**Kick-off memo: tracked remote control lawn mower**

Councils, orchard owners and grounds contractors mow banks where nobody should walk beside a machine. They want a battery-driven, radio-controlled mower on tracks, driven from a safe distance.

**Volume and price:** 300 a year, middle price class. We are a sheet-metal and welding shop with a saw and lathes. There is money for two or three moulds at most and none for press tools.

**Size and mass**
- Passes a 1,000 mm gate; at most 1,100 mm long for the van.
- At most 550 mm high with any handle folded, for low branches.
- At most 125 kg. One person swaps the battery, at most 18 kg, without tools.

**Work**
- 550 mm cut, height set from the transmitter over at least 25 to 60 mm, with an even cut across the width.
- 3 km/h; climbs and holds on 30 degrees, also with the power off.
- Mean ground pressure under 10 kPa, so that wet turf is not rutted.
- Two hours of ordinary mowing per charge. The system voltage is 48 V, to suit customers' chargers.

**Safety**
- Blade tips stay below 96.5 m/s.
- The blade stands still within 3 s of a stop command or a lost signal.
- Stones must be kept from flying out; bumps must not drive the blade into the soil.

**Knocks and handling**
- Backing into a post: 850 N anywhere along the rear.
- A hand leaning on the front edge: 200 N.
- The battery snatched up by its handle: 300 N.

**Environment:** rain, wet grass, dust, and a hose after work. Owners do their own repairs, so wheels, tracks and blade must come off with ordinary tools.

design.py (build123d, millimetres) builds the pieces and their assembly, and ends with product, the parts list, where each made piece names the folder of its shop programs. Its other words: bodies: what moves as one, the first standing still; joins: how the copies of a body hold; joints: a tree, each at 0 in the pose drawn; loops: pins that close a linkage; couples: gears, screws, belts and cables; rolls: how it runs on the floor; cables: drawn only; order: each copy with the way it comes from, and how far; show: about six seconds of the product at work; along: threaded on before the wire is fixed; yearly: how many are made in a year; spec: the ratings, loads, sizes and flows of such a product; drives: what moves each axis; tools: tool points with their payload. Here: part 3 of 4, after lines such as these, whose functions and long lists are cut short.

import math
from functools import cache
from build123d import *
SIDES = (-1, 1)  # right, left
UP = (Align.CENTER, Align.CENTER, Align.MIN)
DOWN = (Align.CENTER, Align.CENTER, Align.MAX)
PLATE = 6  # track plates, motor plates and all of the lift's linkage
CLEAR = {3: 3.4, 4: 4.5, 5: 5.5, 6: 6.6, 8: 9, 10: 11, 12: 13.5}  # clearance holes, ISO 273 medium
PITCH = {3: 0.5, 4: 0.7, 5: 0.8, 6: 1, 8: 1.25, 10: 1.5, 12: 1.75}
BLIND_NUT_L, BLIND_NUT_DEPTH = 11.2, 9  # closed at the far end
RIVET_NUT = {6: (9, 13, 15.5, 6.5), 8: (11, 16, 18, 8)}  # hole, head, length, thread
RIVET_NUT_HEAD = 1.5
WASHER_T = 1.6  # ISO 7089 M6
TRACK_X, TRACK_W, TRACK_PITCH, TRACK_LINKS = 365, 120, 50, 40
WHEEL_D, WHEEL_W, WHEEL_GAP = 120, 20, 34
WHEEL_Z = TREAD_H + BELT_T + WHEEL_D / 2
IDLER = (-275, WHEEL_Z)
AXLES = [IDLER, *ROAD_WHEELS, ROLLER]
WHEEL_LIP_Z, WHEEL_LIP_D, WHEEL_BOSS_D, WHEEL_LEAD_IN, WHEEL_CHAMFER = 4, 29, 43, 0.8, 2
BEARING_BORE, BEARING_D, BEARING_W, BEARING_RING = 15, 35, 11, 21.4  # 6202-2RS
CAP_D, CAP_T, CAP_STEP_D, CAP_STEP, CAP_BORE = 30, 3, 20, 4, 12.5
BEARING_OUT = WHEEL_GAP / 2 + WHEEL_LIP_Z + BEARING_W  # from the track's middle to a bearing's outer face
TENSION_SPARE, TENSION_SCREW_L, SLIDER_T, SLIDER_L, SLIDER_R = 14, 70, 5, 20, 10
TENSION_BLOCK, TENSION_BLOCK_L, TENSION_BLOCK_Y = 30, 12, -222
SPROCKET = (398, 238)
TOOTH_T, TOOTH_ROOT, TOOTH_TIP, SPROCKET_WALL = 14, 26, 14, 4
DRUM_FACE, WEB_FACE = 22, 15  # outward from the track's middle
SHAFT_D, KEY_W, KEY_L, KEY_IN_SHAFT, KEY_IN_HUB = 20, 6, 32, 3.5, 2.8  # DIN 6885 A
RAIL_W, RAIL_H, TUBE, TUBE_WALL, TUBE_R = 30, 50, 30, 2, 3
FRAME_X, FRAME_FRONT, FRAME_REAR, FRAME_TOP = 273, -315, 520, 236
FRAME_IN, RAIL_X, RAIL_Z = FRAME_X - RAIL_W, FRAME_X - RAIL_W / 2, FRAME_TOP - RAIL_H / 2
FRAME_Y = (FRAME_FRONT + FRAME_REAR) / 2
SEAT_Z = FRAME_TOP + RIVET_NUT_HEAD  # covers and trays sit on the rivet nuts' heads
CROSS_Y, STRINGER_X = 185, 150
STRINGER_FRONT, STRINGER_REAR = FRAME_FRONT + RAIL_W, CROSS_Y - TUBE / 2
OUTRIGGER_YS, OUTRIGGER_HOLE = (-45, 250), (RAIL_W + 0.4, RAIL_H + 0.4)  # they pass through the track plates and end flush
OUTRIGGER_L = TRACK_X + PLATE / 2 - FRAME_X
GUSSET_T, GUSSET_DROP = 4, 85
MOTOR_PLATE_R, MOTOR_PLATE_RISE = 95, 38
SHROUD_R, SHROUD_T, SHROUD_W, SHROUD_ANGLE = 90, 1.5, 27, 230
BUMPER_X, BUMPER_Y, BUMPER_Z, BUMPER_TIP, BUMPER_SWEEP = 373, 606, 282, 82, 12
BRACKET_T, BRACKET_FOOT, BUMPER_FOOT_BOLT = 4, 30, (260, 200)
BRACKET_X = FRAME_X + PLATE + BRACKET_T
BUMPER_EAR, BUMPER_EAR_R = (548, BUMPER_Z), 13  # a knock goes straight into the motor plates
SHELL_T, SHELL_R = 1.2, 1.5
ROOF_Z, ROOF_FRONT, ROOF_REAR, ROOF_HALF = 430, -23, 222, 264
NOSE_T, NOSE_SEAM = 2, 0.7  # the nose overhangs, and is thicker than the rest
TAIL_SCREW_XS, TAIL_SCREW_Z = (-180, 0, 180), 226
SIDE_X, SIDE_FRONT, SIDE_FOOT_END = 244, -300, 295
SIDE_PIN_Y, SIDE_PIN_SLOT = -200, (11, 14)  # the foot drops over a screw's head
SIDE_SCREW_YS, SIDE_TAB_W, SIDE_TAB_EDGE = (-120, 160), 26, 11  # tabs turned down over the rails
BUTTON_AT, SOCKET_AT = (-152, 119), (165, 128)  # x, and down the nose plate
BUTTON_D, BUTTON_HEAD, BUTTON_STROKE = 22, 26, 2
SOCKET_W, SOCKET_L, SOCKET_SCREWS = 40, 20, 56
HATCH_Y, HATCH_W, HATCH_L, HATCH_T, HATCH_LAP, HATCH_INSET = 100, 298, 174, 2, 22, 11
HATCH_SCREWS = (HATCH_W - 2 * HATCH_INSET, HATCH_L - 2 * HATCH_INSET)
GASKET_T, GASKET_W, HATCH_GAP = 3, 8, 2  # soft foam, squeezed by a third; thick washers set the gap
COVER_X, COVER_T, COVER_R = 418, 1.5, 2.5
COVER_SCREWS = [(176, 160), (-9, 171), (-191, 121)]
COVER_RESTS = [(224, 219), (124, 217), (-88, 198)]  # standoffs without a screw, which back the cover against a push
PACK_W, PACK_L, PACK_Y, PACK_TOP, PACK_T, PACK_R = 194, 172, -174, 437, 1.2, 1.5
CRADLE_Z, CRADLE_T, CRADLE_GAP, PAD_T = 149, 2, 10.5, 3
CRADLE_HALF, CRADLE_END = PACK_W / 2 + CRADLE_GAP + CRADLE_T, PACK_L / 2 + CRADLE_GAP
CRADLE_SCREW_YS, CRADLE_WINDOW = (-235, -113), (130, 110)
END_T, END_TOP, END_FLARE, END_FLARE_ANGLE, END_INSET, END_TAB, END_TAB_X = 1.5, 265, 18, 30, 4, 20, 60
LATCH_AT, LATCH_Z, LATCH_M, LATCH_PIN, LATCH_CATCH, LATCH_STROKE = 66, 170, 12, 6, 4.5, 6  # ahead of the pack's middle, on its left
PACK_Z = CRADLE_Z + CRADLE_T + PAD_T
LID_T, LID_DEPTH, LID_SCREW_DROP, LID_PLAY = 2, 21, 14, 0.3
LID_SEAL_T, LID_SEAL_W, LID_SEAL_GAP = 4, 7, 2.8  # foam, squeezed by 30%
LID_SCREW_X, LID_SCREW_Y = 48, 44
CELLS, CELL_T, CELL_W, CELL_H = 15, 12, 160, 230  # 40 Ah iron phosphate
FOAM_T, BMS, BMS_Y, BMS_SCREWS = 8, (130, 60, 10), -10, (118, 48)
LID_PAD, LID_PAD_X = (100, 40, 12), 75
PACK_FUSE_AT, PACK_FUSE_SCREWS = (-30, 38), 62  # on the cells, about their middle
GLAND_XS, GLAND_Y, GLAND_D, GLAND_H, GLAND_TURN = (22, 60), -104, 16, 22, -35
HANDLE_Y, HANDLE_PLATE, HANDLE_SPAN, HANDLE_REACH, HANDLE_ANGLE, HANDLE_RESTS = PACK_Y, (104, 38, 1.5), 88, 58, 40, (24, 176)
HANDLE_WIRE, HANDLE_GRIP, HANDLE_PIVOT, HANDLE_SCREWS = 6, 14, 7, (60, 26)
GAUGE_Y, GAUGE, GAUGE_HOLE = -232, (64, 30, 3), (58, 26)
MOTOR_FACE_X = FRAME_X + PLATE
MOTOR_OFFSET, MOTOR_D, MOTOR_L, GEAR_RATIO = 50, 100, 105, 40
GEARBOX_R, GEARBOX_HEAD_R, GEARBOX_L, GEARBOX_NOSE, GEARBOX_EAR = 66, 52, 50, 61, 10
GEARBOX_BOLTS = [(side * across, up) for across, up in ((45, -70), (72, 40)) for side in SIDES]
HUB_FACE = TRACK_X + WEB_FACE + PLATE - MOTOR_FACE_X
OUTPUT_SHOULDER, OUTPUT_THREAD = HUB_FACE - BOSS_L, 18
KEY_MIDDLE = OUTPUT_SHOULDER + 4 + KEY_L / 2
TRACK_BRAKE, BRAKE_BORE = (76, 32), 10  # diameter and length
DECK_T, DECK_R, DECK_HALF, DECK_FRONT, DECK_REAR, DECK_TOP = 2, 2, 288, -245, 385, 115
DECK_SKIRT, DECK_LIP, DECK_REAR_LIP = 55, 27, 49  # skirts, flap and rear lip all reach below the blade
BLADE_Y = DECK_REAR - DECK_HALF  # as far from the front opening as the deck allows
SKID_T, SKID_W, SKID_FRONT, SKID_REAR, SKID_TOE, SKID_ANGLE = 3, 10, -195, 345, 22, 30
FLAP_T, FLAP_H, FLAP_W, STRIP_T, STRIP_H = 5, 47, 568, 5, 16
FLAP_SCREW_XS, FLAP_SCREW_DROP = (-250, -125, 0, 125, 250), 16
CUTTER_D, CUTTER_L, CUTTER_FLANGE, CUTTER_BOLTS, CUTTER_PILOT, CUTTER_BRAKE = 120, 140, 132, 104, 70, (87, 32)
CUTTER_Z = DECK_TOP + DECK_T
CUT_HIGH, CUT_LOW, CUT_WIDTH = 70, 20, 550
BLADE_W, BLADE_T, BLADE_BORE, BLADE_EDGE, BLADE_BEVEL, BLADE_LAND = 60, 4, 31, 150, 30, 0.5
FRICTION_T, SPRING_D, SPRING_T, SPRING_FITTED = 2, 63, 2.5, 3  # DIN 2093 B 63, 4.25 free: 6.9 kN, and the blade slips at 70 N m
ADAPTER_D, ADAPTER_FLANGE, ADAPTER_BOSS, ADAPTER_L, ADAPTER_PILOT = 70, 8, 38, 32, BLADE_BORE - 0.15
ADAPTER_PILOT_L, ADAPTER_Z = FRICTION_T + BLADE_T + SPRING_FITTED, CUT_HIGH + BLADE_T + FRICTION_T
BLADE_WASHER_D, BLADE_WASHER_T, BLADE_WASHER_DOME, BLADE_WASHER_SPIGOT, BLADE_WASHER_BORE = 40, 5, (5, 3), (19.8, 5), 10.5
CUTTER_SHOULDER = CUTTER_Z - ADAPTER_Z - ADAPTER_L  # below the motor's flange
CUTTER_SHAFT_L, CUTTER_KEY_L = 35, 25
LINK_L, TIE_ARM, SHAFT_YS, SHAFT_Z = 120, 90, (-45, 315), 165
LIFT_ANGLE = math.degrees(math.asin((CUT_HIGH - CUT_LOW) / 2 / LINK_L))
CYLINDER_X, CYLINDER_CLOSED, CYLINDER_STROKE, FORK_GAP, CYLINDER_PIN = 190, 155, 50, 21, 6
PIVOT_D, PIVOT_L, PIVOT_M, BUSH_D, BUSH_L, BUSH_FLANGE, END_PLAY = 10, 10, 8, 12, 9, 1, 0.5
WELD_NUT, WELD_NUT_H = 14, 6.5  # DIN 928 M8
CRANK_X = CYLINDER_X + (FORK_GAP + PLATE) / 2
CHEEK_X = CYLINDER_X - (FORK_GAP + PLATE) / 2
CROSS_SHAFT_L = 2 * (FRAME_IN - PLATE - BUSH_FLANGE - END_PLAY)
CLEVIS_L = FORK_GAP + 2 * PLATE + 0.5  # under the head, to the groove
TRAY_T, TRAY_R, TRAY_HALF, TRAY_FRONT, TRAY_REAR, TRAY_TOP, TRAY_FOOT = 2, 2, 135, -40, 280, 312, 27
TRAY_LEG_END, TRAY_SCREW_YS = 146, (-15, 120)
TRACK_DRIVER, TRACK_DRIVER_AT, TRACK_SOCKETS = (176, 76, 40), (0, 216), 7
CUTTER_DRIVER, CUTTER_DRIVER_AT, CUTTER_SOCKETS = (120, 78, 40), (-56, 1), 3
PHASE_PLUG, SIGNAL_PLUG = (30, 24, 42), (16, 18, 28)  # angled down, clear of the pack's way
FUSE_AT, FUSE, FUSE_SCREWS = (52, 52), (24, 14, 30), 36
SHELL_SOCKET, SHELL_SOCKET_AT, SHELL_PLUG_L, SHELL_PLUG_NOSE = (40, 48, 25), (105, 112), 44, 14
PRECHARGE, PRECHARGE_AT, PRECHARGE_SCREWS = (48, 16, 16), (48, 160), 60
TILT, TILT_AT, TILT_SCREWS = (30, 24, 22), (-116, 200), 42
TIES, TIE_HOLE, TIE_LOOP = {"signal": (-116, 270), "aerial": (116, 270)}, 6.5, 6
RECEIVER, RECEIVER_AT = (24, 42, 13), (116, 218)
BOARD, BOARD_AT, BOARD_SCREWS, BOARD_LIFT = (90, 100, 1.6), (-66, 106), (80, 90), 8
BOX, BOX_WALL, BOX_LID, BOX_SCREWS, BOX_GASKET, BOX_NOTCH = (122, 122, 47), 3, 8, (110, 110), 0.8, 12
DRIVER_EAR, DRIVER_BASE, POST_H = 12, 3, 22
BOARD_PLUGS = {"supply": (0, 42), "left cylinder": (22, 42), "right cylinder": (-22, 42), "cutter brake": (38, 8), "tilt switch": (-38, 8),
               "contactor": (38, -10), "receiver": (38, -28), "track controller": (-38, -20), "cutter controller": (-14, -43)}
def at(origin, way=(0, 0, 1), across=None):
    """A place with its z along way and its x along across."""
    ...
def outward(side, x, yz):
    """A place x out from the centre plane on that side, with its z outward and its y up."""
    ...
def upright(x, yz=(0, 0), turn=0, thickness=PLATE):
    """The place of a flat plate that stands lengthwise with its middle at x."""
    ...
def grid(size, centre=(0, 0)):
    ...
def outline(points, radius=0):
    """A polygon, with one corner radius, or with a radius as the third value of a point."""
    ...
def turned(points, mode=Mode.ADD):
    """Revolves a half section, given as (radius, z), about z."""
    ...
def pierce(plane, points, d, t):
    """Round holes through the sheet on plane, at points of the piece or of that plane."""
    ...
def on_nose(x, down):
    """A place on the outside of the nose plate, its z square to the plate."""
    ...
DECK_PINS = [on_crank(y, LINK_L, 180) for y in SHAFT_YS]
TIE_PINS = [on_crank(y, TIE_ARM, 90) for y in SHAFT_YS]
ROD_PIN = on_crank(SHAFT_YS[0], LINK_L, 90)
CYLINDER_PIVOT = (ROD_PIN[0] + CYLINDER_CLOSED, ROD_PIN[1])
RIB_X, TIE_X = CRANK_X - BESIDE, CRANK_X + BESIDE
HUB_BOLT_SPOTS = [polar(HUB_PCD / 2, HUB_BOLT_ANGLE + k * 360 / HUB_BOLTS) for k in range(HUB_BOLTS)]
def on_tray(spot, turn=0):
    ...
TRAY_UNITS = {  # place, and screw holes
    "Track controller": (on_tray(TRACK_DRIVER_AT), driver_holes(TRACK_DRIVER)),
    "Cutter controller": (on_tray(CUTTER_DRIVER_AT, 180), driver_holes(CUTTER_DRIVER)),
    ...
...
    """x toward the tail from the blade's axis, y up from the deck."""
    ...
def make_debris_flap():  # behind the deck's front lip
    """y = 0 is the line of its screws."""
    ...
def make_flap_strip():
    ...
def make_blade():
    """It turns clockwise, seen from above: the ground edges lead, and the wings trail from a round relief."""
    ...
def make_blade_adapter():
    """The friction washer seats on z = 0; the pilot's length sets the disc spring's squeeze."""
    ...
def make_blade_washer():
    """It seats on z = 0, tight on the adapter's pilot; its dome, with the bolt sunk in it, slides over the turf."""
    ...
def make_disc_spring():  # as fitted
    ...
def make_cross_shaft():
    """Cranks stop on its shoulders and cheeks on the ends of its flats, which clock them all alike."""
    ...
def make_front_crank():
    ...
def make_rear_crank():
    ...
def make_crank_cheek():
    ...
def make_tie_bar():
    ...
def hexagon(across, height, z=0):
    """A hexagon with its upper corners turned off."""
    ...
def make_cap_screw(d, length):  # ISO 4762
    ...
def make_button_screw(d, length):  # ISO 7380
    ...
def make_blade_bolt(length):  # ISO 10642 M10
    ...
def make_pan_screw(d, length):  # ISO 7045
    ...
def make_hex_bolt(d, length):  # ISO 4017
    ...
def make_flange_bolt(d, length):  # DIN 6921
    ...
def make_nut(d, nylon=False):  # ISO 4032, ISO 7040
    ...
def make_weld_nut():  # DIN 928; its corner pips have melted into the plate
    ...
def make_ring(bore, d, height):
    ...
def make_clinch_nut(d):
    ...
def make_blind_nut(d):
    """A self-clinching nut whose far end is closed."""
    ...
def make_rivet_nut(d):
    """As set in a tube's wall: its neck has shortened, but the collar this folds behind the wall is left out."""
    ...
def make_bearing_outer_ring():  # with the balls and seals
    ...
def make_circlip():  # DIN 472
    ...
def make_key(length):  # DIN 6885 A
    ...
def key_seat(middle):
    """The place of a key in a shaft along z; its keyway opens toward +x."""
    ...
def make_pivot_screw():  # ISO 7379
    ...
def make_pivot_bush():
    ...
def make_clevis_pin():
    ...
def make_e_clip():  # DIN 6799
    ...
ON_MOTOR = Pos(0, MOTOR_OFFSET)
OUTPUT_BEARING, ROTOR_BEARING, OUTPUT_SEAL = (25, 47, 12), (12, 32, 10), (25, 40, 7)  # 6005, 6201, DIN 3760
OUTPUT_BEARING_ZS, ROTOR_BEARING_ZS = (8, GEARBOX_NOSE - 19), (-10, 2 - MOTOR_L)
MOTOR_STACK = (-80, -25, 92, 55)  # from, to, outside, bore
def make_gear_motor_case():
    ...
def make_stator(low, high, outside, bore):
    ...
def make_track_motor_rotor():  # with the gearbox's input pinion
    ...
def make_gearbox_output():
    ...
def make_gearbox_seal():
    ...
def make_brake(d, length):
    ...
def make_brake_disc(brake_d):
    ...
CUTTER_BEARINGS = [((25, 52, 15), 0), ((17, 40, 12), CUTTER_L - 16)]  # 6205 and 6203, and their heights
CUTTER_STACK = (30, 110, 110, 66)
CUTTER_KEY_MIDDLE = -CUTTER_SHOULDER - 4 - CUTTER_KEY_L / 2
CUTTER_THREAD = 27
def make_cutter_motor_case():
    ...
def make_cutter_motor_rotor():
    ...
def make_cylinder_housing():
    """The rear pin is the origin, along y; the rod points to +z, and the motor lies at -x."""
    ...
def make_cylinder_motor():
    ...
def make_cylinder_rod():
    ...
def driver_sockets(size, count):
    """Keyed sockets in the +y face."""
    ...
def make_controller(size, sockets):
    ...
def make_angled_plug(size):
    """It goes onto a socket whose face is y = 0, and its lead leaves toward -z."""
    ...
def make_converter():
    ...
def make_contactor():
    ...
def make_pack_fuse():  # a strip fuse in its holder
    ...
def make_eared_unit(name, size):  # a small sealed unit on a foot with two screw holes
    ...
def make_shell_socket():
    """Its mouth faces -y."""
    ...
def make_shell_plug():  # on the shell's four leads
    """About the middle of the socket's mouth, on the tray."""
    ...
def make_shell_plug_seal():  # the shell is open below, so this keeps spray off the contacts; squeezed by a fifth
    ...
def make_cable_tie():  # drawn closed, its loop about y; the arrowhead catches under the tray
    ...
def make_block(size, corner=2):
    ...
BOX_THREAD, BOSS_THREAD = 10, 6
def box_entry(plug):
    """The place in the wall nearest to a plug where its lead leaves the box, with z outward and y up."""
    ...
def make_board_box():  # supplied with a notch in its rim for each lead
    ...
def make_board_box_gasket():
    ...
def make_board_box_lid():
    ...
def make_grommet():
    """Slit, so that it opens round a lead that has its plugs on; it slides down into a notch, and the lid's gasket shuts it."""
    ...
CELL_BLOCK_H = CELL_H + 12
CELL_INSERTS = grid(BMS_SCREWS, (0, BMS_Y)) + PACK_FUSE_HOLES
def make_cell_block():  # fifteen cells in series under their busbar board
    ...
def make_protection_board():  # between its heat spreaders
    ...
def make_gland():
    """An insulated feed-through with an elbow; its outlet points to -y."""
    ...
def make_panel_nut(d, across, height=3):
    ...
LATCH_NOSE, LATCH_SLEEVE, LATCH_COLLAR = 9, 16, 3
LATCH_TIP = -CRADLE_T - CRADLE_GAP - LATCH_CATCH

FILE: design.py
def make_latch_body():
    """It seats on z = 0, outside the cradle's wall."""
    r, bore = LATCH_M / 2, LATCH_PIN / 2 + 0.05
    with BuildPart() as body:
        hexagon(17, 5)
        turned([(0, -LATCH_NOSE), (r, -LATCH_NOSE), (r, LATCH_SLEEVE), (0, LATCH_SLEEVE)])
        Hole(bore)
        Cylinder(bore + 1.5, LATCH_COLLAR + LATCH_STROKE, align=UP, mode=Mode.SUBTRACT)
    return body.part


def make_latch_pin():
    """The pack pushes it back by the bevel on its upper side, which is +y."""
    r, knob = LATCH_PIN / 2, LATCH_SLEEVE + 0.2
    with BuildPart() as pin:
        turned([(0, LATCH_TIP), (r, LATCH_TIP), (r, 0), (r + 1.5, 0), (r + 1.5, LATCH_COLLAR), (r, LATCH_COLLAR), (r, knob), (7, knob), (7, knob + 8), (12.5, knob + 10, 1.5), (12.5, knob + 15, 3), (0, knob + 15)])
        split(bisect_by=Plane((0, 0.5 - r, LATCH_TIP), z_dir=(0, -1, 1)))
    return pin.part


def make_handle_plate():
    with BuildPart() as plate:
        add(make_block(HANDLE_PLATE, 6))
        Box(HANDLE_SPAN - 24, 7, HANDLE_PIVOT, align=UP)
        with Locations(at((0, 0, HANDLE_PIVOT), (1, 0, 0))):  # the rolled knuckle
            Cylinder(HANDLE_WIRE / 2 + 1.7, HANDLE_SPAN - 24)
            Cylinder(HANDLE_WIRE / 2 + 0.15, HANDLE_SPAN, mode=Mode.SUBTRACT)
        pierce(Plane.XY, grid(HANDLE_SCREWS), CLEAR[4], HANDLE_PLATE[2])
    return plate.part


def make_handle_bail():
    """About its pivot, lying toward +y."""
    with BuildPart() as bail:
        with BuildSketch(mode=Mode.PRIVATE) as loop:
            RectangleRounded(HANDLE_SPAN, HANDLE_REACH, 11, align=(Align.CENTER, Align.MIN))
        with BuildSketch(Plane.YZ):
            Circle(HANDLE_WIRE / 2)
        sweep(path=loop.sketch.wire())
    return bail.part

def make_gauge():
    with BuildPart() as gauge:
        add(make_block(GAUGE))
        Box(GAUGE_HOLE[0] - 0.2, GAUGE_HOLE[1] - 0.2, 12, align=DOWN)
        barb = [(GAUGE_HOLE[0] / 2 + 0.4, -LID_T - 0.05), (GAUGE_HOLE[0] / 2 - 0.2, -LID_T - 5)]
        extrude(Plane.XZ * outline(barb + [(-x, z) for x, z in reversed(barb)]), 4, both=True)
        with Locations((0, 0, GAUGE[2])):
            Box(GAUGE[0] - 7, GAUGE[1] - 7, 1, mode=Mode.SUBTRACT)
    return gauge.part


SOCKET_SHROUD, SOCKET_DEPTH, PLUG_H, POLE_X, BOOT_H = 16, 26, 34, 9, 22


def make_power_socket():
    with BuildPart() as body:
        add(make_block((SOCKET_SCREWS + 12, SOCKET_L + 8, DRIVER_BASE), 5))
        add(make_block((SOCKET_W + 4, SOCKET_L + 4, SOCKET_SHROUD), 3))
        add(Pos(0, 0, 8 - SOCKET_DEPTH) * make_block((SOCKET_W, SOCKET_L, SOCKET_DEPTH - 8)))
        with GridLocations(2 * POLE_X, 0, 2, 1):
            Cylinder(4, SOCKET_DEPTH, align=DOWN)
        add(make_block((SOCKET_W - 2, SOCKET_L - 2, SOCKET_SHROUD)), mode=Mode.SUBTRACT)
        pierce(Plane.XY, [(side * SOCKET_SCREWS / 2, 0) for side in SIDES], CLEAR[4], DRIVER_BASE)
    return body.part


def make_power_plug():
    with BuildPart() as plug:
        add(make_block((SOCKET_W - 1.94, SOCKET_L - 1.94, PLUG_H)))
        with Locations((0, -SOCKET_L / 2 - 1, SOCKET_SHROUD + 4)):  # pull handle
            Box(16, 6, PLUG_H - 2, align=UP)
            with Locations(at((0, -3, PLUG_H - 2), (1, 0, 0))):
                Cylinder(5, 48)
    return plug.part


def make_button_body():
    r, head = BUTTON_D / 2, BUTTON_HEAD / 2
    with BuildPart() as body:
        turned([(0, -30), (r - 1, -30), (r - 1, -16), (r, -16), (r, 0), (head, 0), (head, 1.2), (head - 1.2, 2.4), (8.6, 2.4), (8.6, -2), (9.6, -2), (9.6, -3.4 - BUTTON_STROKE), (0, -3.4 - BUTTON_STROKE)])
        with Locations((-5.5, 0, -30), (5.5, 0, -30)):
            Box(0.5, 2.8, 7, align=DOWN)
    return body.part


def make_button_cap():
    with BuildPart() as cap:
        turned([(0, -3.4), (9.5, -3.4), (9.5, -2), (8.5, -2), (8.5, 2.2, 0.6), (0, 2.2)])
    return cap.part


def make_aerial():  # hangs under the tail beam, outside the steel shell
    with BuildPart() as aerial:
        add(make_block((40, 22, 8), 4))
    return aerial.part


# ---------------------------------------------------------------- where the copies go

LIFT_SIDES = [(side, y) for y in SHAFT_YS for side in SIDES]
STATIONS = [(side, axle) for side in SIDES for axle in AXLES]
DISCS = [(side, axle, face) for side, axle in STATIONS for face in SIDES]  # face 1 is the outer disc
HANDLE_AXIS = (0, HANDLE_Y, PACK_TOP + HANDLE_PIVOT)
CELLS_Z = PACK_Z + PACK_T + PAD_T


def on_axle(side, axle, face, out):
    """On an axle, so far from the track's middle toward that face, with z pointing away from the middle."""
    return outward(side * face, face * TRACK_X + out, axle)


def on_drive(side, z=0):
    return outward(side, MOTOR_FACE_X + z, SPROCKET)


def on_hub(side, spot, out):
    return outward(side, TRACK_X + out, SPROCKET) * Pos(*spot)


def on_cylinder(side):
    return at((side * CYLINDER_X, *CYLINDER_PIVOT), (0, -1, 0), (0, 0, -1))


def on_lip(x, inward):
    """On the deck's front lip, so far in from its outside, with z pointing out and y up."""
    return at((x, DECK_FRONT + inward, DECK_TOP - FLAP_SCREW_DROP), (0, -1, 0))


def on_gland(x):
    return Pos(x, GLAND_Y, PACK_TOP) * Rot(0, 0, GLAND_TURN)


FLIP = Rot(180, 0, 0)
LID_SCREWS = [at((s * LID_SCREW_X, PACK_Y + k * PACK_L / 2, PACK_TOP - LID_SCREW_DROP), (0, k, 0)) for k in SIDES for s in SIDES]
LID_SCREWS += [at((k * PACK_W / 2, PACK_Y + s * LID_SCREW_Y, PACK_TOP - LID_SCREW_DROP), (k, 0, 0)) for k in SIDES for s in SIDES]
HANDLE_SPOTS = [Pos(*spot, PACK_TOP) for spot in grid(HANDLE_SCREWS, (0, HANDLE_Y))]
SOCKET_SPOTS = [on_nose(SOCKET_AT[0] + side * SOCKET_SCREWS / 2, SOCKET_AT[1]) for side in SIDES]
PACK_FUSE = Pos(PACK_FUSE_AT[0], PACK_Y + PACK_FUSE_AT[1], CELLS_Z + CELL_BLOCK_H)
TRAY_SPOTS = [on_tray(hole) for hole in TRAY_HOLES]
BOARD_SPOTS, BOX_SPOTS = [[on_tray(spot) for spot in grid(screws, BOARD_AT)] for screws in (BOARD_SCREWS, BOX_SCREWS)]
BOX_TOP = BOX[2] + BOX_GASKET + BOX_LID
HATCH_SPOTS = [Pos(*spot, ROOF_Z) for spot in grid(HATCH_SCREWS, (0, HATCH_Y))]
FRAME_NUTS = [Pos(side * STRINGER_X, y, FRAME_TOP) for ys in (CRADLE_SCREW_YS, TRAY_SCREW_YS) for side in SIDES for y in ys]
FRAME_SHEETS = [CRADLE_T] * 4 + [TRAY_T] * 4
PIN_NUTS = [Pos(side * RAIL_X, SIDE_PIN_Y, FRAME_TOP) for side in SIDES]
SIDE_NUTS = [outward(side, FRAME_X, (y, RAIL_Z)) for side in SIDES for y in SIDE_SCREW_YS]
TAIL_NUTS = [at((x, FRAME_REAR, TAIL_SCREW_Z), (0, 1, 0)) for x in TAIL_SCREW_XS]
BUMPER_NUTS = [at((side * BUMPER_FOOT_BOLT[0], FRAME_REAR, BUMPER_FOOT_BOLT[1]), (0, 1, 0)) for side in SIDES]
BUMPER_EARS = [outward(side, BRACKET_X, BUMPER_EAR) for side in SIDES]
# each pivot: the end of its screw's shoulder, with z toward the head; four for the cross shafts, the deck and the tie bars
PIVOTS = [outward(side, CROSS_SHAFT_L / 2, (y, SHAFT_Z)) for side, y in LIFT_SIDES]
PIVOTS += [outward(side, CRANK_X - PLATE / 2, pin) * FLIP for pin in DECK_PINS for side in SIDES]
PIVOTS += [outward(side, CRANK_X + PLATE / 2, pin) for pin in TIE_PINS for side in SIDES]
LATCH = outward(1, CRADLE_HALF, (PACK_Y - LATCH_AT, LATCH_Z))
CRADLE_ENDS = [at((0, PACK_Y + end * CRADLE_END, CRADLE_Z), (0, end, 0), (-end, 0, 0)) for end in SIDES]
BUFFERS = [outward(-side, CRADLE_T - CRADLE_HALF, (PACK_Y, SEAT_Z - 2 * CRADLE_T)) for side in SIDES] + [place * Pos(0, END_TOP - CRADLE_Z) * Rot(0, 180, 0) for place in CRADLE_ENDS]
HALL_PLUG, PHASES_PLUG, COMMAND_PLUG = [TRAY_UNITS["Cutter controller"][0] * Pos(*mouth) * Rot(0, turn, 0) for mouth, turn in zip(driver_sockets(CUTTER_DRIVER, CUTTER_SOCKETS), (0, 0, -90))]
SHELL_PLUG = TRAY_UNITS["Shell socket"][0] * Pos(0, -SHELL_SOCKET[1] / 2)
CLEVISES = [outward(side, CHEEK_X - PLATE / 2, pin) * FLIP for pin in (CYLINDER_PIVOT, ROD_PIN) for side in SIDES]


def copies(piece, places):
    return [place * piece for place in places]


def raised(places, z):
    return [place * Pos(0, 0, z) for place in places]


if __name__ == "__main__":
    bumper_y, plate_x = BUMPER_Y - TUBE / 2, TRACK_X + PLATE / 2
    cutter = Pos(0, BLADE_Y, CUTTER_Z)
    blade = Pos(0, BLADE_Y, CUT_HIGH)
    bail = Pos(*HANDLE_AXIS) * Rot(HANDLE_ANGLE, 0, 0)
    drives = [on_drive(side) for side in SIDES]
    motors = [place * ON_MOTOR for place in drives]
    brakes = [place * Pos(0, 0, -MOTOR_L) * FLIP for place in motors]
    cylinders = [on_cylinder(side) for side in SIDES]
    hub_bolts = lambda out: [on_hub(side, spot, out) for side in SIDES for spot in HUB_BOLT_SPOTS]
    gearbox_bolts = [place * Pos(*spot) for place in drives for spot in GEARBOX_BOLTS]
    on_discs = lambda out: [on_axle(*disc, out) for disc in DISCS]
    cover_screws = [outward(side, COVER_X, spot) for side in SIDES for spot in COVER_SCREWS]
    bearing_in = WHEEL_GAP / 2 + WHEEL_LIP_Z
    bracket_at = (FRAME_REAR + RIVET_NUT_HEAD, FRAME_TOP - RAIL_H)
    tension = [at((side * TRACK_X, TENSION_BLOCK_Y, WHEEL_Z), (0, 1, 0)) for side in SIDES]
    pan_screws = raised(TRAY_SPOTS + SOCKET_SPOTS, DRIVER_BASE) + raised(HANDLE_SPOTS, HANDLE_PLATE[2]) + raised(LID_SCREWS, LID_PLAY + LID_T)
    pan_screws += [place * FLIP for place in raised(BOX_SPOTS, -TRAY_T)] + [PACK_FUSE * Pos(side * PACK_FUSE_SCREWS / 2, 0, DRIVER_BASE) for side in SIDES]
    pads = [at((0, PACK_Y, CELLS_Z + CELL_H / 2), way, (-way[1], way[0], 0)) * Pos(0, 0, size / 2 - FOAM_T) for k in SIDES for way, size in (((k, 0, 0), PACK_IN[0]), ((0, k, 0), PACK_IN[1]))]
    assembly = Compound(children=[
        *copies(make_frame_rail(), [at((side * RAIL_X, FRAME_Y, RAIL_Z), (0, 0, -side), (0, 1, 0)) for side in SIDES]),  # Frame rail
        Pos(0, FRAME_FRONT + RAIL_W / 2, RAIL_Z) * Rot(0, 0, 180) * make_nose_beam(),  # Nose beam-1
        Pos(0, FRAME_REAR - RAIL_W / 2, RAIL_Z) * make_tail_beam(),  # Tail beam-1
        Pos(0, CROSS_Y, FRAME_TOP - TUBE / 2) * make_cross_tube(),  # Cross tube-1
        *copies(make_stringer(), [Pos(side * STRINGER_X, (STRINGER_FRONT + STRINGER_REAR) / 2, FRAME_TOP - TUBE / 2) * Rot(0, 0, 90) for side in SIDES]),  # Stringer
        *copies(make_outrigger(), [Pos(side * (FRAME_X + OUTRIGGER_L / 2), y, RAIL_Z) for side in SIDES for y in OUTRIGGER_YS]),  # Outrigger
        *copies(make_track_plate(), [upright(side * TRACK_X) for side in SIDES]),  # Track plate
        *copies(make_outrigger_gusset(), [at((side * (FRAME_X + OUTRIGGER_L / 2), OUTRIGGER_YS[0] - RAIL_W / 2 - GUSSET_T * (side < 0), RAIL_Z), (0, -side, 0), (side, 0, 0)) for side in SIDES]),  # Outrigger gusset
        *copies(make_tension_block(), tension),  # Tension block
        *copies(make_cover_standoff(), [outward(side, plate_x, spot) for side in SIDES for spot in COVER_SCREWS + COVER_RESTS]),  # Cover standoff
        *copies(make_motor_plate(), [upright(side * (FRAME_X + PLATE / 2), SPROCKET) for side in SIDES]),  # Motor plate
        *copies(make_motor_shroud(), [upright(side * (FRAME_X - SHROUD_W / 2), (SPROCKET[0], SPROCKET[1] + MOTOR_PLATE_RISE), thickness=SHROUD_W) for side in SIDES]),  # Motor shroud
        *copies(make_shaft_hanger(), [upright(side * (FRAME_IN - PLATE / 2), (y, SHAFT_Z)) for side, y in LIFT_SIDES]),  # Shaft hanger
        *copies(make_cylinder_lug(), [upright(side * x, CYLINDER_PIVOT) for side in SIDES for x in (CHEEK_X, CRANK_X)]),  # Cylinder lug
        *copies(make_rivet_nut(6), FRAME_NUTS + PIN_NUTS + SIDE_NUTS + TAIL_NUTS),  # Rivet nut M6
        *copies(make_rivet_nut(8), BUMPER_NUTS),  # Rivet nut M8
        Pos(0, bumper_y, BUMPER_Z) * make_bumper_bar(),  # Bumper bar-1
        *copies(make_bumper_tip(), [Pos(0, bumper_y, BUMPER_Z) * Rot(0, 90 - side * 90, 0) * Pos(BUMPER_L / 2, 0) * Rot(0, 0, -BUMPER_SWEEP) * Pos(TIP_L / 2, 0) for side in SIDES]),  # Bumper tip
        at((-BRACKET_X + BRACKET_T, *bracket_at), (1, 0, 0)) * make_right_bumper_bracket(),  # Right bumper bracket-1
        at((BRACKET_X - BRACKET_T, *bracket_at), (1, 0, 0)) * make_left_bumper_bracket(),  # Left bumper bracket-1
        *copies(make_flange_bolt(8, 25), raised(BUMPER_NUTS, RIVET_NUT_HEAD + BRACKET_T) + BUMPER_EARS),  # Bumper bolt
        *copies(make_nut(8, True), [place * FLIP for place in raised(BUMPER_EARS, -BRACKET_T - PLATE)]),  # Bumper nut
        *copies(make_wheel_axle(), [outward(side, TRACK_X, axle) for side, axle in STATIONS]),  # Wheel axle
        *copies(make_wheel_spacer(), [on_axle(side, axle, -1, PLATE / 2) for side, axle in STATIONS]),  # Wheel spacer
        *copies(make_wheel_disc(), on_discs(WHEEL_GAP / 2)),  # Wheel disc
        *copies(make_ring(BEARING_BORE, BEARING_RING, BEARING_W), on_discs(bearing_in)),  # Wheel bearing inner ring
        *copies(make_bearing_outer_ring(), on_discs(bearing_in)),  # Wheel bearing outer ring
        *copies(make_circlip(), on_discs(BEARING_OUT + 0.05)),  # Wheel circlip
        *copies(make_axle_cap(), on_discs(BEARING_OUT)),  # Axle cap
        *copies(make_nut(12, True), on_discs(BEARING_OUT + CAP_STEP + CAP_T)),  # Axle nut
        *copies(make_tension_slider(), [upright(side * TRACK_X, IDLER, thickness=SLIDER_T) for side in SIDES]),  # Tension slider
        *copies(make_hex_bolt(10, TENSION_SCREW_L), raised(tension, IDLER[0] + SLIDER_L + TENSION_SCREW_L - TENSION_BLOCK_Y)),  # Tension screw
        *copies(make_nut(10), raised(tension, TENSION_BLOCK_L)),  # Tension jam nut
        *copies(make_gear_motor_case(), drives),  # Track gearbox and motor case
        *copies(make_stator(*MOTOR_STACK), motors),  # Track motor stator
        *copies(make_track_motor_rotor(), motors),  # Track motor rotor
        *copies(make_ring(*ROTOR_BEARING), [place * Pos(0, 0, z) for place in motors for z in ROTOR_BEARING_ZS]),  # Track motor bearing
        *copies(make_gearbox_output(), drives),  # Track gearbox output
        *copies(make_ring(*OUTPUT_BEARING), [place * Pos(0, 0, z) for place in drives for z in OUTPUT_BEARING_ZS]),  # Gearbox bearing
        *copies(make_gearbox_seal(), raised(drives, GEARBOX_NOSE - OUTPUT_SEAL[2])),  # Gearbox seal
        *copies(make_brake(*TRACK_BRAKE), brakes),  # Track brake
        *copies(make_brake_disc(TRACK_BRAKE[0]), brakes),  # Track brake disc
        *copies(make_cap_screw(8, 30), raised(gearbox_bolts, GEARBOX_EAR)),  # Gearbox screw
        *copies(make_nut(8, True), [place * FLIP for place in raised(gearbox_bolts, -PLATE)]),  # Gearbox nut
        *copies(make_key(KEY_L), [place * key_seat(KEY_MIDDLE) for place in drives]),  # Sprocket key
        *copies(make_hub_boss(), raised(drives, OUTPUT_SHOULDER)),  # Hub boss
        *copies(make_hub_plate(), raised(drives, HUB_FACE - PLATE)),  # Hub plate
        *copies(make_sprocket(), [outward(side, TRACK_X, SPROCKET) for side in SIDES]),  # Sprocket
        *copies(make_sprocket_sleeve(), hub_bolts(WEB_FACE - SPROCKET_WALL)),  # Sprocket sleeve
        *copies(make_ring(13, 24, 2.5), hub_bolts(WEB_FACE + PLATE) + hub_bolts(WEB_FACE - SPROCKET_WALL - 2.5)),  # Sprocket washer
        *copies(make_hex_bolt(12, 35), hub_bolts(WEB_FACE + PLATE + 2.5)),  # Sprocket bolt
        *copies(make_nut(12, True), [place * FLIP for place in hub_bolts(WEB_FACE - SPROCKET_WALL - 2.5)]),  # Sprocket nut
        *copies(make_ring(10.5, 30, 2.5), raised(drives, HUB_FACE)),  # Hub washer
        *copies(make_nut(10, True), raised(drives, HUB_FACE + 2.5)),  # Hub nut
        *copies(make_track(), [upright(side * TRACK_X, thickness=0) for side in SIDES]),  # Track
        upright(COVER_T - COVER_X, thickness=0) * make_right_side_cover(),  # Right side cover-1
        upright(COVER_X - COVER_T, thickness=0) * make_left_side_cover(),  # Left side cover-1
        *copies(make_ring(6.4, 12, WASHER_T), cover_screws),  # Cover washer
        *copies(make_cap_screw(6, 12), raised(cover_screws, WASHER_T)),  # Cover screw with thread lock
        *copies(make_cross_shaft(), [outward(1, 0, (y, SHAFT_Z)) * Rot(0, 0, -LIFT_ANGLE) for y in SHAFT_YS]),  # Cross shaft
        *copies(make_front_crank(), [upright(side * CRANK_X, (SHAFT_YS[0], SHAFT_Z), -LIFT_ANGLE) for side in SIDES]),  # Front crank
        *copies(make_crank_cheek(), [upright(side * CHEEK_X, (SHAFT_YS[0], SHAFT_Z), -LIFT_ANGLE) for side in SIDES]),  # Crank cheek
        *copies(make_rear_crank(), [upright(side * CRANK_X, (SHAFT_YS[1], SHAFT_Z), -LIFT_ANGLE) for side in SIDES]),  # Rear crank
        *copies(make_tie_bar(), [upright(side * TIE_X, TIE_PINS[0]) for side in SIDES]),  # Tie bar
        *copies(make_pivot_screw(), PIVOTS),  # Pivot screw
        *copies(make_pivot_bush(), [place * FLIP for place in raised(PIVOTS, END_PLAY + BUSH_FLANGE)]),  # Pivot bush
        *copies(make_weld_nut(), [place * FLIP for place in raised(PIVOTS[4:], -PLATE)]),  # Pivot nut
        *copies(make_cylinder_housing(), cylinders),  # Lift cylinder housing
        *copies(make_cylinder_motor(), cylinders),  # Lift cylinder motor
        *copies(make_cylinder_rod(), cylinders),  # Lift cylinder rod
        *copies(make_clevis_pin(), CLEVISES),  # Clevis pin
        *copies(make_e_clip(), raised(CLEVISES, -CLEVIS_L - 0.72)),  # Clevis clip
        Pos(0, BLADE_Y, DECK_TOP) * make_deck(),  # Deck-1
        Pos(0, BLADE_Y, DECK_TOP) * make_motor_channel(),  # Motor channel-1
        *copies(make_deck_rib(), [upright(side * RIB_X, (BLADE_Y, DECK_TOP)) for side in SIDES]),  # Deck rib
        *copies(make_deck_skid(), [Pos(side * (DECK_HALF - DECK_T - SKID_W / 2), (SKID_FRONT + SKID_REAR) / 2, DECK_TOP - DECK_SKIRT) for side in SIDES]),  # Deck skid
        on_lip(0, DECK_T + FLAP_T) * make_debris_flap(),  # Debris flap-1
        on_lip(0, DECK_T + FLAP_T + STRIP_T) * make_flap_strip(),  # Flap strip-1
        *copies(make_button_screw(5, 12), [on_lip(x, 0) for x in FLAP_SCREW_XS]),  # Flap screw with thread lock
        cutter * make_cutter_motor_case(),  # Cutter motor case-1
        cutter * make_stator(*CUTTER_STACK),  # Cutter motor stator-1
        cutter * make_cutter_motor_rotor(),  # Cutter motor rotor-1
        cutter * Pos(0, 0, CUTTER_BEARINGS[0][1]) * make_ring(*CUTTER_BEARINGS[0][0]),  # Cutter lower bearing-1
        cutter * Pos(0, 0, CUTTER_BEARINGS[1][1]) * make_ring(*CUTTER_BEARINGS[1][0]),  # Cutter upper bearing-1
        cutter * Pos(0, 0, CUTTER_L) * make_brake(*CUTTER_BRAKE),  # Cutter brake-1
        cutter * Pos(0, 0, CUTTER_L) * make_brake_disc(CUTTER_BRAKE[0]),  # Cutter brake disc-1
        *copies(make_flange_bolt(8, 16), [Pos(*spot, DECK_TOP - DECK_T) * FLIP for spot in grid((CUTTER_BOLTS, CUTTER_BOLTS), (0, BLADE_Y))]),  # Cutter bolt
        cutter * key_seat(CUTTER_KEY_MIDDLE) * make_key(CUTTER_KEY_L),  # Cutter key-1
        Pos(0, BLADE_Y, ADAPTER_Z) * make_blade_adapter(),  # Blade adapter-1
        blade * Pos(0, 0, BLADE_T) * make_ring(BLADE_BORE, ADAPTER_D, FRICTION_T),  # Friction washer-1
        blade * make_blade(),  # Blade-1
        blade * Pos(0, 0, -SPRING_FITTED) * make_disc_spring(),  # Blade disc spring-1
        blade * FLIP * Pos(0, 0, SPRING_FITTED) * make_blade_washer(),  # Blade washer-1
        blade * FLIP * Pos(0, 0, SPRING_FITTED + BLADE_WASHER_T) * make_blade_bolt(35),  # Blade bolt with thread lock-1
        Pos(0, PACK_Y, CRADLE_Z) * make_battery_cradle(),  # Battery cradle-1
        *copies(make_cradle_end(), CRADLE_ENDS),  # Cradle end
        LATCH * make_latch_body(),  # Pack latch-1
        LATCH * make_latch_pin(),  # Pack latch pin-1
        LATCH * Pos(0, 0, -CRADLE_T) * FLIP * make_panel_nut(LATCH_M, 17, 6),  # Pack latch nut-1
        *copies(make_floor_pad(), [Pos(0, PACK_Y, z) for z in (PACK_Z - PAD_T, PACK_Z + PACK_T)]),  # Floor pad
        *copies(make_pack_buffer(), BUFFERS),  # Pack buffer
        Pos(0, 0, TRAY_TOP) * make_electronics_tray(),  # Electronics tray-1
        *copies(make_flange_bolt(6, 16), [place * Pos(0, 0, RIVET_NUT_HEAD + t) for place, t in zip(FRAME_NUTS, FRAME_SHEETS)]),  # Frame bolt
        TRAY_UNITS["Track controller"][0] * make_controller(TRACK_DRIVER, TRACK_SOCKETS),  # Track controller-1
        TRAY_UNITS["Cutter controller"][0] * make_controller(CUTTER_DRIVER, CUTTER_SOCKETS),  # Cutter controller-1
        PHASES_PLUG * make_angled_plug(PHASE_PLUG),  # Cutter phase plug-1
        *copies(make_angled_plug(SIGNAL_PLUG), [HALL_PLUG, COMMAND_PLUG]),  # Cutter signal plug
        TRAY_UNITS["Converter"][0] * make_converter(),  # Converter-1
        TRAY_UNITS["Contactor"][0] * make_contactor(),  # Contactor-1
        TRAY_UNITS["Control fuse"][0] * make_eared_unit("Control fuse", FUSE),  # Control fuse-1

        TRAY_UNITS["Precharge resistor"][0] * make_eared_unit("Precharge resistor", PRECHARGE),  # Precharge resistor-1
        TRAY_UNITS["Tilt switch"][0] * make_eared_unit("Tilt switch", TILT),  # Tilt switch-1
        TRAY_UNITS["Shell socket"][0] * make_shell_socket(),  # Shell socket-1
        SHELL_PLUG * make_shell_plug(),  # Shell plug-1
        SHELL_PLUG * make_shell_plug_seal(),  # Shell plug seal-1
        *copies(make_cable_tie(), [on_tray(spot) for spot in TIES.values()]),  # Cable tie
        on_tray(RECEIVER_AT) * make_block(RECEIVER),  # Receiver-1
        Pos(0, FRAME_REAR - RAIL_W / 2, FRAME_TOP - RAIL_H) * FLIP * make_aerial(),  # Aerial-1
        on_tray(BOARD_AT) * make_board_box(),  # Board box-1
        on_tray(BOARD_AT) * Pos(0, 0, BOX[2]) * make_board_box_gasket(),  # Board box gasket-1
        on_tray(BOARD_AT) * Pos(0, 0, BOX_TOP - BOX_LID) * make_board_box_lid(),  # Board box lid-1
        *copies(make_pan_screw(4, 16), raised(BOX_SPOTS, BOX_TOP) + [Pos(*spot, CELLS_Z + CELL_BLOCK_H + BMS[2]) for spot in grid(BMS_SCREWS, (0, PACK_Y + BMS_Y))]),  # Long pan screw with nylon patch
        *copies(make_grommet(), [on_tray(BOARD_AT) * box_entry(plug) for plug in BOARD_PLUGS]),  # Grommet
        on_tray(BOARD_AT) * Pos(0, 0, BOARD_LIFT) * make_control_board(),  # Control board-1
        *copies(make_pan_screw(3, 6), raised(BOARD_SPOTS, BOARD_LIFT + BOARD[2])),  # Board screw with nylon patch
        *copies(make_clinch_nut(4), [place * FLIP for place in raised(TRAY_SPOTS, -TRAY_T) + raised(SOCKET_SPOTS, -NOSE_T) + raised(LID_SCREWS, -PACK_T)]),  # Clinch nut M4
        *copies(make_blind_nut(4), [place * FLIP for place in raised(HANDLE_SPOTS, -LID_T)]),  # Blind clinch nut M4
        *copies(make_pan_screw(4, 8), pan_screws),  # Pan screw with nylon patch
        Pos(SHELL_ORIGIN) * make_shell_top(),  # Shell top-1
        on_nose(0, 0) * make_nose_plate(),  # Nose plate-1
        *copies(make_shell_shoulder(), [shoulder_plane(side).location for side in SIDES]),  # Shell shoulder
        upright(SHELL_T - SIDE_X, thickness=0) * make_right_shell_side(),  # Right shell side-1
        upright(SIDE_X - SHELL_T, thickness=0) * make_left_shell_side(),  # Left shell side-1
        *copies(make_cap_screw(6, 16), raised(PIN_NUTS, RIVET_NUT_HEAD)),  # Locating screw with thread lock
        *copies(make_button_screw(6, 16), raised(SIDE_NUTS, RIVET_NUT_HEAD + SHELL_T)),  # Side screw with thread lock
        *copies(make_button_screw(6, 16), raised(TAIL_NUTS, RIVET_NUT_HEAD + SHELL_T)),  # Tail screw with thread lock
        *copies(make_blind_nut(5), [place * FLIP for place in raised(HATCH_SPOTS, -SHELL_T)]),  # Blind clinch nut M5
        *copies(make_ring(5.3, 15, HATCH_GAP), HATCH_SPOTS),  # Hatch washer
        Pos(0, HATCH_Y, ROOF_Z) * make_hatch_gasket(),  # Hatch gasket-1
        Pos(0, HATCH_Y, ROOF_Z + HATCH_GAP) * make_hatch(),  # Hatch-1
        *copies(make_cap_screw(5, 10), raised(HATCH_SPOTS, HATCH_GAP + HATCH_T)),  # Hatch screw with thread lock
        on_nose(*BUTTON_AT) * make_button_body(),  # Power button-1
        on_nose(*BUTTON_AT) * make_button_cap(),  # Power button cap-1
        on_nose(*BUTTON_AT) * Pos(0, 0, -NOSE_T) * FLIP * make_panel_nut(BUTTON_D, 25),  # Power button nut-1
        on_nose(*SOCKET_AT) * make_power_socket(),  # Power socket-1
        *copies(make_pack_wall(), [Pos(0, PACK_Y, PACK_Z) * Rot(0, 0, turn) for turn in (0, 180)]),  # Pack wall
        Pos(0, PACK_Y, PACK_Z) * make_pack_floor(),  # Pack floor-1
        *copies(make_latch_cup(), [outward(side, PACK_W / 2, (PACK_Y - side * LATCH_AT, LATCH_Z)) for side in SIDES]),  # Latch cup
        *copies(make_cell_pad(), pads),  # Cell pad
        Pos(0, PACK_Y, CELLS_Z) * make_cell_block(),  # Cell block-1
        Pos(0, PACK_Y + BMS_Y, CELLS_Z + CELL_BLOCK_H) * make_protection_board(),  # Battery protection board-1
        PACK_FUSE * make_pack_fuse(),  # Pack fuse-1
        Pos(0, PACK_Y, PACK_TOP - LID_T - LID_SEAL_T) * make_lid_gasket(),  # Lid gasket-1
        *copies(make_lid_pad(), [upright(side * LID_PAD_X, (PACK_Y, PACK_TOP - LID_T - LID_PAD[1] / 2), thickness=LID_PAD[2]) for side in SIDES]),  # Lid pad
        Pos(0, PACK_Y, PACK_TOP) * make_pack_lid(),  # Pack lid-1
        *copies(make_gland(), [on_gland(x) for x in GLAND_XS]),  # Lead gland
        *copies(make_panel_nut(GLAND_D, 19), [Pos(x, GLAND_Y, PACK_TOP - LID_T) * FLIP for x in GLAND_XS]),  # Gland nut
        Pos(0, GAUGE_Y, PACK_TOP) * make_gauge(),  # Charge gauge-1
        Pos(0, HANDLE_Y, PACK_TOP) * make_handle_plate(),  # Handle plate-1
        bail * make_handle_bail(),  # Handle bail-1
        bail * at((12 - HANDLE_SPAN / 2, HANDLE_REACH, 0), (1, 0, 0)) * make_ring(HANDLE_WIRE, HANDLE_GRIP, HANDLE_SPAN - 24),  # Handle grip-1
        on_nose(*SOCKET_AT) * make_power_plug(),  # Power plug-1
        on_nose(SOCKET_AT[0] + POLE_X, SOCKET_AT[1]) * Pos(0, 0, PLUG_H) * make_ring(9.2, 13, BOOT_H),  # Plus boot-1
        on_nose(SOCKET_AT[0] - POLE_X, SOCKET_AT[1]) * Pos(0, 0, PLUG_H) * make_ring(9.2, 13, BOOT_H),  # Minus boot-1
    ])


# ---------------------------------------------------------------- the product

BLACK, WHITE, ZINC = "#17181a paint", "#f2f3f5 paint", "zinc steel"
MILD, SHEET = "mild steel S235", "steel DC01"
MADE = {
    (MILD, BLACK): ["Frame rail", "Nose beam", "Tail beam", "Cross tube", "Stringer", "Outrigger", "Outrigger gusset", "Tension block", "Cover standoff", "Motor plate", "Shaft hanger", "Cylinder lug",
                    "Bumper bar", "Bumper tip", "Right bumper bracket", "Left bumper bracket", "Hub plate", "Deck", "Deck skid", "Motor channel", "Deck rib", "Latch cup"],
    ("structural steel S355", BLACK): ["Track plate", "Hub boss", "Cross shaft", "Front crank", "Crank cheek", "Rear crank"],
    ("structural steel S355", WHITE): ["Nose plate", "Right side cover", "Left side cover"],  # the cold-forming sheet grade S355MC
    (MILD, ZINC): ["Tension slider", "Tie bar", "Flap strip", "Wheel spacer"],
    ("steel C45", ZINC): ["Wheel axle", "Blade adapter", "Blade washer"],
    ("free-cutting steel 11SMnPb30", ZINC): ["Axle cap", "Sprocket sleeve"],
    ("alloy steel 42CrMo4", BLACK): ["Blade"],
    (SHEET, WHITE): ["Shell top", "Shell shoulder", "Right shell side", "Left shell side", "Battery cradle", "Cradle end"],
    (SHEET, BLACK): ["Motor shroud", "Pack wall", "Pack floor", "Pack lid"],
    ("stainless steel 304", "stainless steel"): ["Hatch"],
    ("aluminium 5052-H32", "aluminium"): ["Electronics tray"],
    ("PBT-GF30", "#1b1b1d plastic"): ["Wheel disc"],
    ("PA6-GF30", "#1b1b1d plastic"): ["Sprocket"],
    ("rubber EPDM", "black rubber"): ["Debris flap", "Floor pad", "Pack buffer"],
    ("foam", "dark grey foam"): ["Cell pad", "Lid pad", "Lid gasket", "Hatch gasket"],  # soft closed-cell EPDM, self-adhesive on one face
    ("FR4", "green"): ["Control board"],
}
STANDARD = {
    "Axle nut": "ISO7040 M12", "Tension screw": f"ISO4017 M10x{TENSION_SCREW_L}",
    "Tension jam nut": "ISO4032 M10", "Gearbox screw": "ISO4762 M8x30", "Gearbox nut": "ISO7040 M8", "Sprocket washer": "ISO7089 M12", "Sprocket bolt": "ISO4017 M12x35",
    "Sprocket nut": "ISO7040 M12", "Hub nut": "ISO7040 M10", "Bumper nut": "ISO7040 M8", "Cover screw with thread lock": "ISO4762 M6x12", "Cover washer": "ISO7089 M6", "Clevis clip": "DIN6799 5",
    "Flap screw with thread lock": "ISO7380 M5x12", "Blade bolt with thread lock": "ISO10642 M10x35", "Locating screw with thread lock": "ISO4762 M6x16", "Side screw with thread lock": "ISO7380 M6x16",
    "Long pan screw with nylon patch": "ISO7045 M4x16", "Board screw with nylon patch": "ISO7045 M3x6", "Clinch nut M4": "CLINCH M4",
    "Pan screw with nylon patch": "ISO7045 M4x8", "Tail screw with thread lock": "ISO7380 M6x16", "Hatch screw with thread lock": "ISO4762 M5x10",
}
GEAR_MOTOR = "brushless gear motor 48 V 350 W, gearbox 40:1, 75 rpm, with Hall sensor encoder and spring-applied brake 2 N m 24 V"
CUTTER_MOTOR = "brushless motor 48 V 1570 W, 6 N m at 2500 rpm, wound for at most 3300 rpm unloaded and warm on 54.8 V, with Hall sensor encoder and spring-applied brake 4 N m 24 V"
CUTTER_CONTROLLER = "brushless motor controller 48 V 120 A without field weakening, with electric braking and angled mating plugs, sealed IP65"
CYLINDER = "electric linear actuator 24 V, 1500 N, 6 mm/s, stroke 50, with end switches and Hall sensor encoder"
BUTTON, HANDLE, PLUG = "panel push button 22 mm, latching, flush, 60 V 5 A", "folding chest handle 100 mm", "two-pole battery plug 60 V 150 A, keyed, with pull handle"
WHEEL_BEARING, BOARD_BOX = "sealed deep groove ball bearing 6202-2RS, 15 x 35 x 11", "ABS enclosure 122 x 122 x 56, IP65, with lid, gasket and brass inserts"
BATTERY = "LiFePO4 battery 48 V 40 Ah, 120 A lasting and 200 A for 30 s, fifteen cells in series with busbars and tap socket"
PACK_LATCH = "spring latch M12 x 1.5 with a bevelled 6 mm pin, stroke 6, 12 N, and a pull knob that rests open"
SHELL_CONNECTOR = "two-pole battery {} 60 V 150 A with two 10 A pilot contacts, keyed, sealed IP67"
ELBOW = "insulated feed-through terminal M16 x 1.5 with elbow and O-ring, 150 A"


def thread(d, start, end, male=True, spot=(0, 0), pitch=None):
    return {"male": male, "d": d, "pitch": pitch or PITCH[d], "from": [*spot, start], "to": [*spot, end]}


def unit(name, material, finish, grams, *threads):
    return {"bought": name, "material": material, "finish": finish, "grams": grams} | ({"threads": list(threads)} if threads else {})


def flange_bolt(d, length, grams):
    return unit(f"hex flange bolt M{d} x {length}, class 8.8, serrated, zinc plated, DIN 6921", "steel, class 8.8", ZINC, grams, thread(d, -2 * PITCH[d], -length))


def blind_nut(d, grams):
    return unit(f"blind self-clinching nut M{d}, closed end", ZINC, ZINC, grams, thread(d, -0.9, BLIND_NUT_DEPTH, False))


def rivet_nut(d, grams):
    end = RIVET_NUT_HEAD - RIVET_NUT[d][2] + 3
    return unit(f"blind rivet nut M{d}, flat head, steel, as set in a 2 mm wall", ZINC, ZINC, grams, thread(d, end + RIVET_NUT[d][3], end, False))


pieces = {name: {"folder": name.lower().replace(" ", "_"), "material": material, "finish": finish} for (material, finish), names in MADE.items() for name in names}
pieces["Tension block"]["threads"] = [thread(10, 0, TENSION_BLOCK_L, False)]
pieces |= {name: {"bought": size, "finish": "blackened steel" if name.startswith("Sprocket") else ZINC} for name, size in STANDARD.items()}
pieces |= {
    "Track": unit("rubber track belt 120 x 50 x 40, corded, with two rows of guide horns", "rubber NR", "#1c1c1d rubber", 4000),
    "Rivet nut M6": rivet_nut(6, 3.8), "Rivet nut M8": rivet_nut(8, 6), "Blind clinch nut M4": blind_nut(4, 1.6), "Blind clinch nut M5": blind_nut(5, 2),
    "Hatch washer": unit("thick washer DIN 7349 5.3 x 15 x 2", "stainless steel 304", "stainless steel", 2.4),
    "Wheel bearing inner ring": unit(WHEEL_BEARING, "bearing steel", "bright steel", 14), "Wheel bearing outer ring": unit(WHEEL_BEARING, "bearing steel", "bright steel", 31),
    "Bumper bolt": flange_bolt(8, 25, 19), "Cutter bolt": flange_bolt(8, 16, 15), "Frame bolt": flange_bolt(6, 16, 7),
    "Wheel circlip": unit("bore circlip DIN 472 35 x 1.5, groove 37 x 1.6", "spring steel", "blackened spring steel", 3.3) | {"flexible": True},
    "Hub washer": unit("large washer ISO 7093 M10 x 30", "steel", ZINC, 12),
    "Sprocket key": unit("parallel key DIN6885 A 6 x 6 x 32, steel C45", "steel C45", "bright steel", 8.7),
    "Cutter key": unit("parallel key DIN6885 A 6 x 6 x 25, steel C45", "steel C45", "bright steel", 6.7),
    "Pivot screw": unit("shoulder screw 10 x 10, M8, ISO 7379, 12.9, with thread lock", "alloy steel 12.9", "blackened steel", 20, thread(8, 0, -13)),
    "Pivot nut": unit("square weld nut M8, DIN 928", MILD, BLACK, 7, thread(8, 0, WELD_NUT_H, False)),
    "Friction washer": unit("blade friction washer 31 x 70 x 2, vulcanised fibre", "vulcanised fibre", "dark red plastic", 8),
    "Blade disc spring": unit("disc spring DIN 2093 B 63, 63 x 31 x 2.5, free height 4.25", "spring steel", "blackened spring steel", 46),
    "Pack latch": unit(PACK_LATCH, "stainless steel 303", "stainless steel", 18, thread(LATCH_M, 0, -LATCH_NOSE, pitch=1.5)),
    "Pack latch pin": unit(PACK_LATCH, "stainless steel 303 and PA6", "black plastic", 12),
    "Pack latch nut": unit("thin nut M12 x 1.5 with thread lock", "stainless steel 304", "stainless steel", 6, thread(LATCH_M, 0, 6, False, pitch=1.5)),
    "Pivot bush": unit("flanged plain bush 10 x 12 x 9, flange 18, plastic", "filled pa6 with solid lubricant", "dark grey plastic", 0.7),
    "Clevis pin": unit("clevis pin 6 x 37, class 8.8, grooved for an E-clip", "steel, class 8.8", ZINC, 9),
    "Track gearbox and motor case": unit(GEAR_MOTOR, "aluminium", BLACK, 1500),
    "Track motor stator": unit(GEAR_MOTOR, "electrical steel and copper", "copper", 1500),
    "Track motor rotor": unit(GEAR_MOTOR, "steel", "bright steel", 750),
    "Track motor bearing": unit(GEAR_MOTOR, "bearing steel", "bright steel", 37),
    "Track gearbox output": unit(GEAR_MOTOR, "steel", "bright steel", 950, thread(10, HUB_FACE - 1.5, HUB_FACE + OUTPUT_THREAD)),
    "Gearbox bearing": unit(GEAR_MOTOR, "bearing steel", "bright steel", 80),
    "Gearbox seal": unit(GEAR_MOTOR, "rubber NBR", "black rubber", 9),
    "Track brake": unit(GEAR_MOTOR, "steel", ZINC, 600),
    "Track brake disc": unit(GEAR_MOTOR, "steel hub, aluminium disc with linings", "dark grey", 53),
    "Cutter motor case": unit(CUTTER_MOTOR, "aluminium", "aluminium", 1360, *[thread(8, 0, 14, False, spot) for spot in grid((CUTTER_BOLTS, CUTTER_BOLTS))]),
    "Cutter motor stator": unit(CUTTER_MOTOR, "electrical steel and copper", "copper", 3100),
    "Cutter motor rotor": unit(CUTTER_MOTOR, "steel", "bright steel", 1900, thread(10, -CUTTER_SHOULDER - CUTTER_SHAFT_L, CUTTER_THREAD - CUTTER_SHOULDER - CUTTER_SHAFT_L, False)),
    "Cutter lower bearing": unit(CUTTER_MOTOR, "bearing steel", "bright steel", 128),
    "Cutter upper bearing": unit(CUTTER_MOTOR, "bearing steel", "bright steel", 65),
    "Cutter brake": unit(CUTTER_MOTOR, "steel", ZINC, 750),
    "Cutter brake disc": unit(CUTTER_MOTOR, "steel hub, aluminium disc with linings", "dark grey", 70),
    "Lift cylinder housing": unit(CYLINDER, "aluminium and zinc", "aluminium", 400),
    "Lift cylinder motor": unit(CYLINDER, "steel", BLACK, 273),
    "Lift cylinder rod": unit(CYLINDER, "stainless steel", "chrome", 217),
    "Track controller": unit("dual brushless motor controller 48 V, 2 x 30 A, with two 24 V brake outputs and a fault output, sealed IP65", "aluminium", "aluminium", 600),
    "Cutter controller": unit(CUTTER_CONTROLLER, "aluminium", "aluminium", 580),
    "Cutter phase plug": unit(CUTTER_CONTROLLER, "PA6-GF30 V0", "black plastic", 45), "Cutter signal plug": unit(CUTTER_CONTROLLER, "PA6-GF30 V0", "black plastic", 11),
    "Precharge resistor": unit("precharge resistor 47 ohm 50 W, aluminium housed, with a blocking diode in its lead", "aluminium", "aluminium", 35),
    "Tilt switch": unit("damped tilt switch 24 V 2 A, opens past 35 degrees in any direction, potted IP67", "PA6-GF30 V0", "black plastic", 30),
    "Shell socket": unit(SHELL_CONNECTOR.format("socket"), "PC V0", "grey plastic", 65),
    "Shell plug": unit(SHELL_CONNECTOR.format("plug"), "PC V0", "grey plastic", 65), "Shell plug seal": unit(SHELL_CONNECTOR.format("plug"), "silicone", "red rubber", 0.3),
    "Converter": unit("DC-DC converter 48 V to 24 V 8 A, fused, potted IP67", "aluminium", "aluminium", 190),
    "Contactor": unit("sealed DC contactor 150 A, coil 24 V 6 W", "PA6-GF30 V0", "black plastic", 280),
    "Pack fuse": unit("MIDI fuse 58 V 150 A in its holder", "PA6-GF30 V0", "black plastic", 45),
    "Control fuse": unit("blade fuse 58 V 5 A in a sealed holder", "PA6-GF30 V0", "black plastic", 14),
    "Cable tie": unit("push-mount cable tie 4.8 wide, for a 6.5 mm hole, nylon", "PA6", "black plastic", 1) | {"flexible": True},
    "Board box": unit(BOARD_BOX, "ABS", "light grey plastic", 130, *[thread(3, BOARD_LIFT, BOARD_LIFT - BOSS_THREAD, False, spot) for spot in grid(BOARD_SCREWS)],
                      *[thread(4, *ends, False, spot) for spot in grid(BOX_SCREWS) for ends in ((0, BOX_THREAD), (BOX[2], BOX[2] - BOX_THREAD))]),
    "Board box lid": unit(BOARD_BOX, "ABS", "light grey plastic", 53), "Board box gasket": unit(BOARD_BOX, "silicone", "white rubber", 1.8),
    "Grommet": unit("slit sealing cable grommet IP65 for a 12 mm notch, cable 5 to 6", "rubber EPDM", "grey rubber", 1),
    "Receiver": unit("radio receiver 2.4 GHz 5 V, serial output with failsafe, for an outside aerial", "ABS", "black plastic", 15),
    "Aerial": unit("adhesive puck aerial 2.4 GHz", "ABS", "black plastic", 10),
    "Power button": unit(BUTTON, "stainless steel 304", "stainless steel", 29, thread(BUTTON_D, 0, -16, pitch=1)),
    "Power button cap": unit(BUTTON, "stainless steel 304", "stainless steel", 5),
    "Power button nut": unit("panel nut M22 x 1", "nickel brass", "nickel", 5, thread(BUTTON_D, 0, 3, False, pitch=1)),
    "Power socket": unit("two-pole battery panel socket 60 V 150 A, keyed", "PC V0", "light grey plastic", 50),
    "Power plug": unit(PLUG, "PC V0", "light grey plastic", 45),
    "Plus boot": unit(PLUG, "PVC", "red plastic", 2), "Minus boot": unit(PLUG, "PVC", "black plastic", 2),
    "Cell block": unit(BATTERY, "lithium iron phosphate cells", "#3f78c0 plastic", 12000, *[thread(4, CELL_BLOCK_H, CELL_BLOCK_H - BOX_THREAD, False, spot) for spot in CELL_INSERTS]),
    "Battery protection board": unit("battery management module 15S 48 V 150 A, with balancing, protection, tap lead and thermistor", "aluminium", "aluminium", 200),
    "Lead gland": unit(ELBOW, "nickel brass", "nickel", 35, thread(GLAND_D, 0, -8, pitch=1.5)),
    "Gland nut": unit("gland lock nut M16 x 1.5", "nickel brass", "nickel", 2.7, thread(GLAND_D, 0, 3, False, pitch=1.5)),
    "Charge gauge": unit("battery charge gauge 48 V, snap-in panel meter, fused, with gasket", "ABS", "grey plastic", 20),
    "Handle plate": unit(HANDLE, "stainless steel 304", "chrome", 60),
    "Handle bail": unit(HANDLE, "stainless steel 304", "chrome", 60),
    "Handle grip": unit(HANDLE, "PVC", "black plastic", 10),
}

HANDS = {-1: "right", 1: "left"}
PLUS_X, PLUS_Y, PLUS_Z, MINUS_X, MINUS_Y, MINUS_Z = [1, 0, 0], [0, 1, 0], [0, 0, 1], [-1, 0, 0], [0, -1, 0], [0, 0, -1]


def named(piece, *numbers):
    return [f"{piece}-{n}" for n in numbers]


def own(piece, side, each=1):
    """That side's copies of a piece, where the right side's are numbered first."""
    return named(piece, *range(1 + each * (side > 0), 1 + each * (1 + (side > 0))))


def span(piece, first, last):
    return named(piece, *range(first, last + 1))
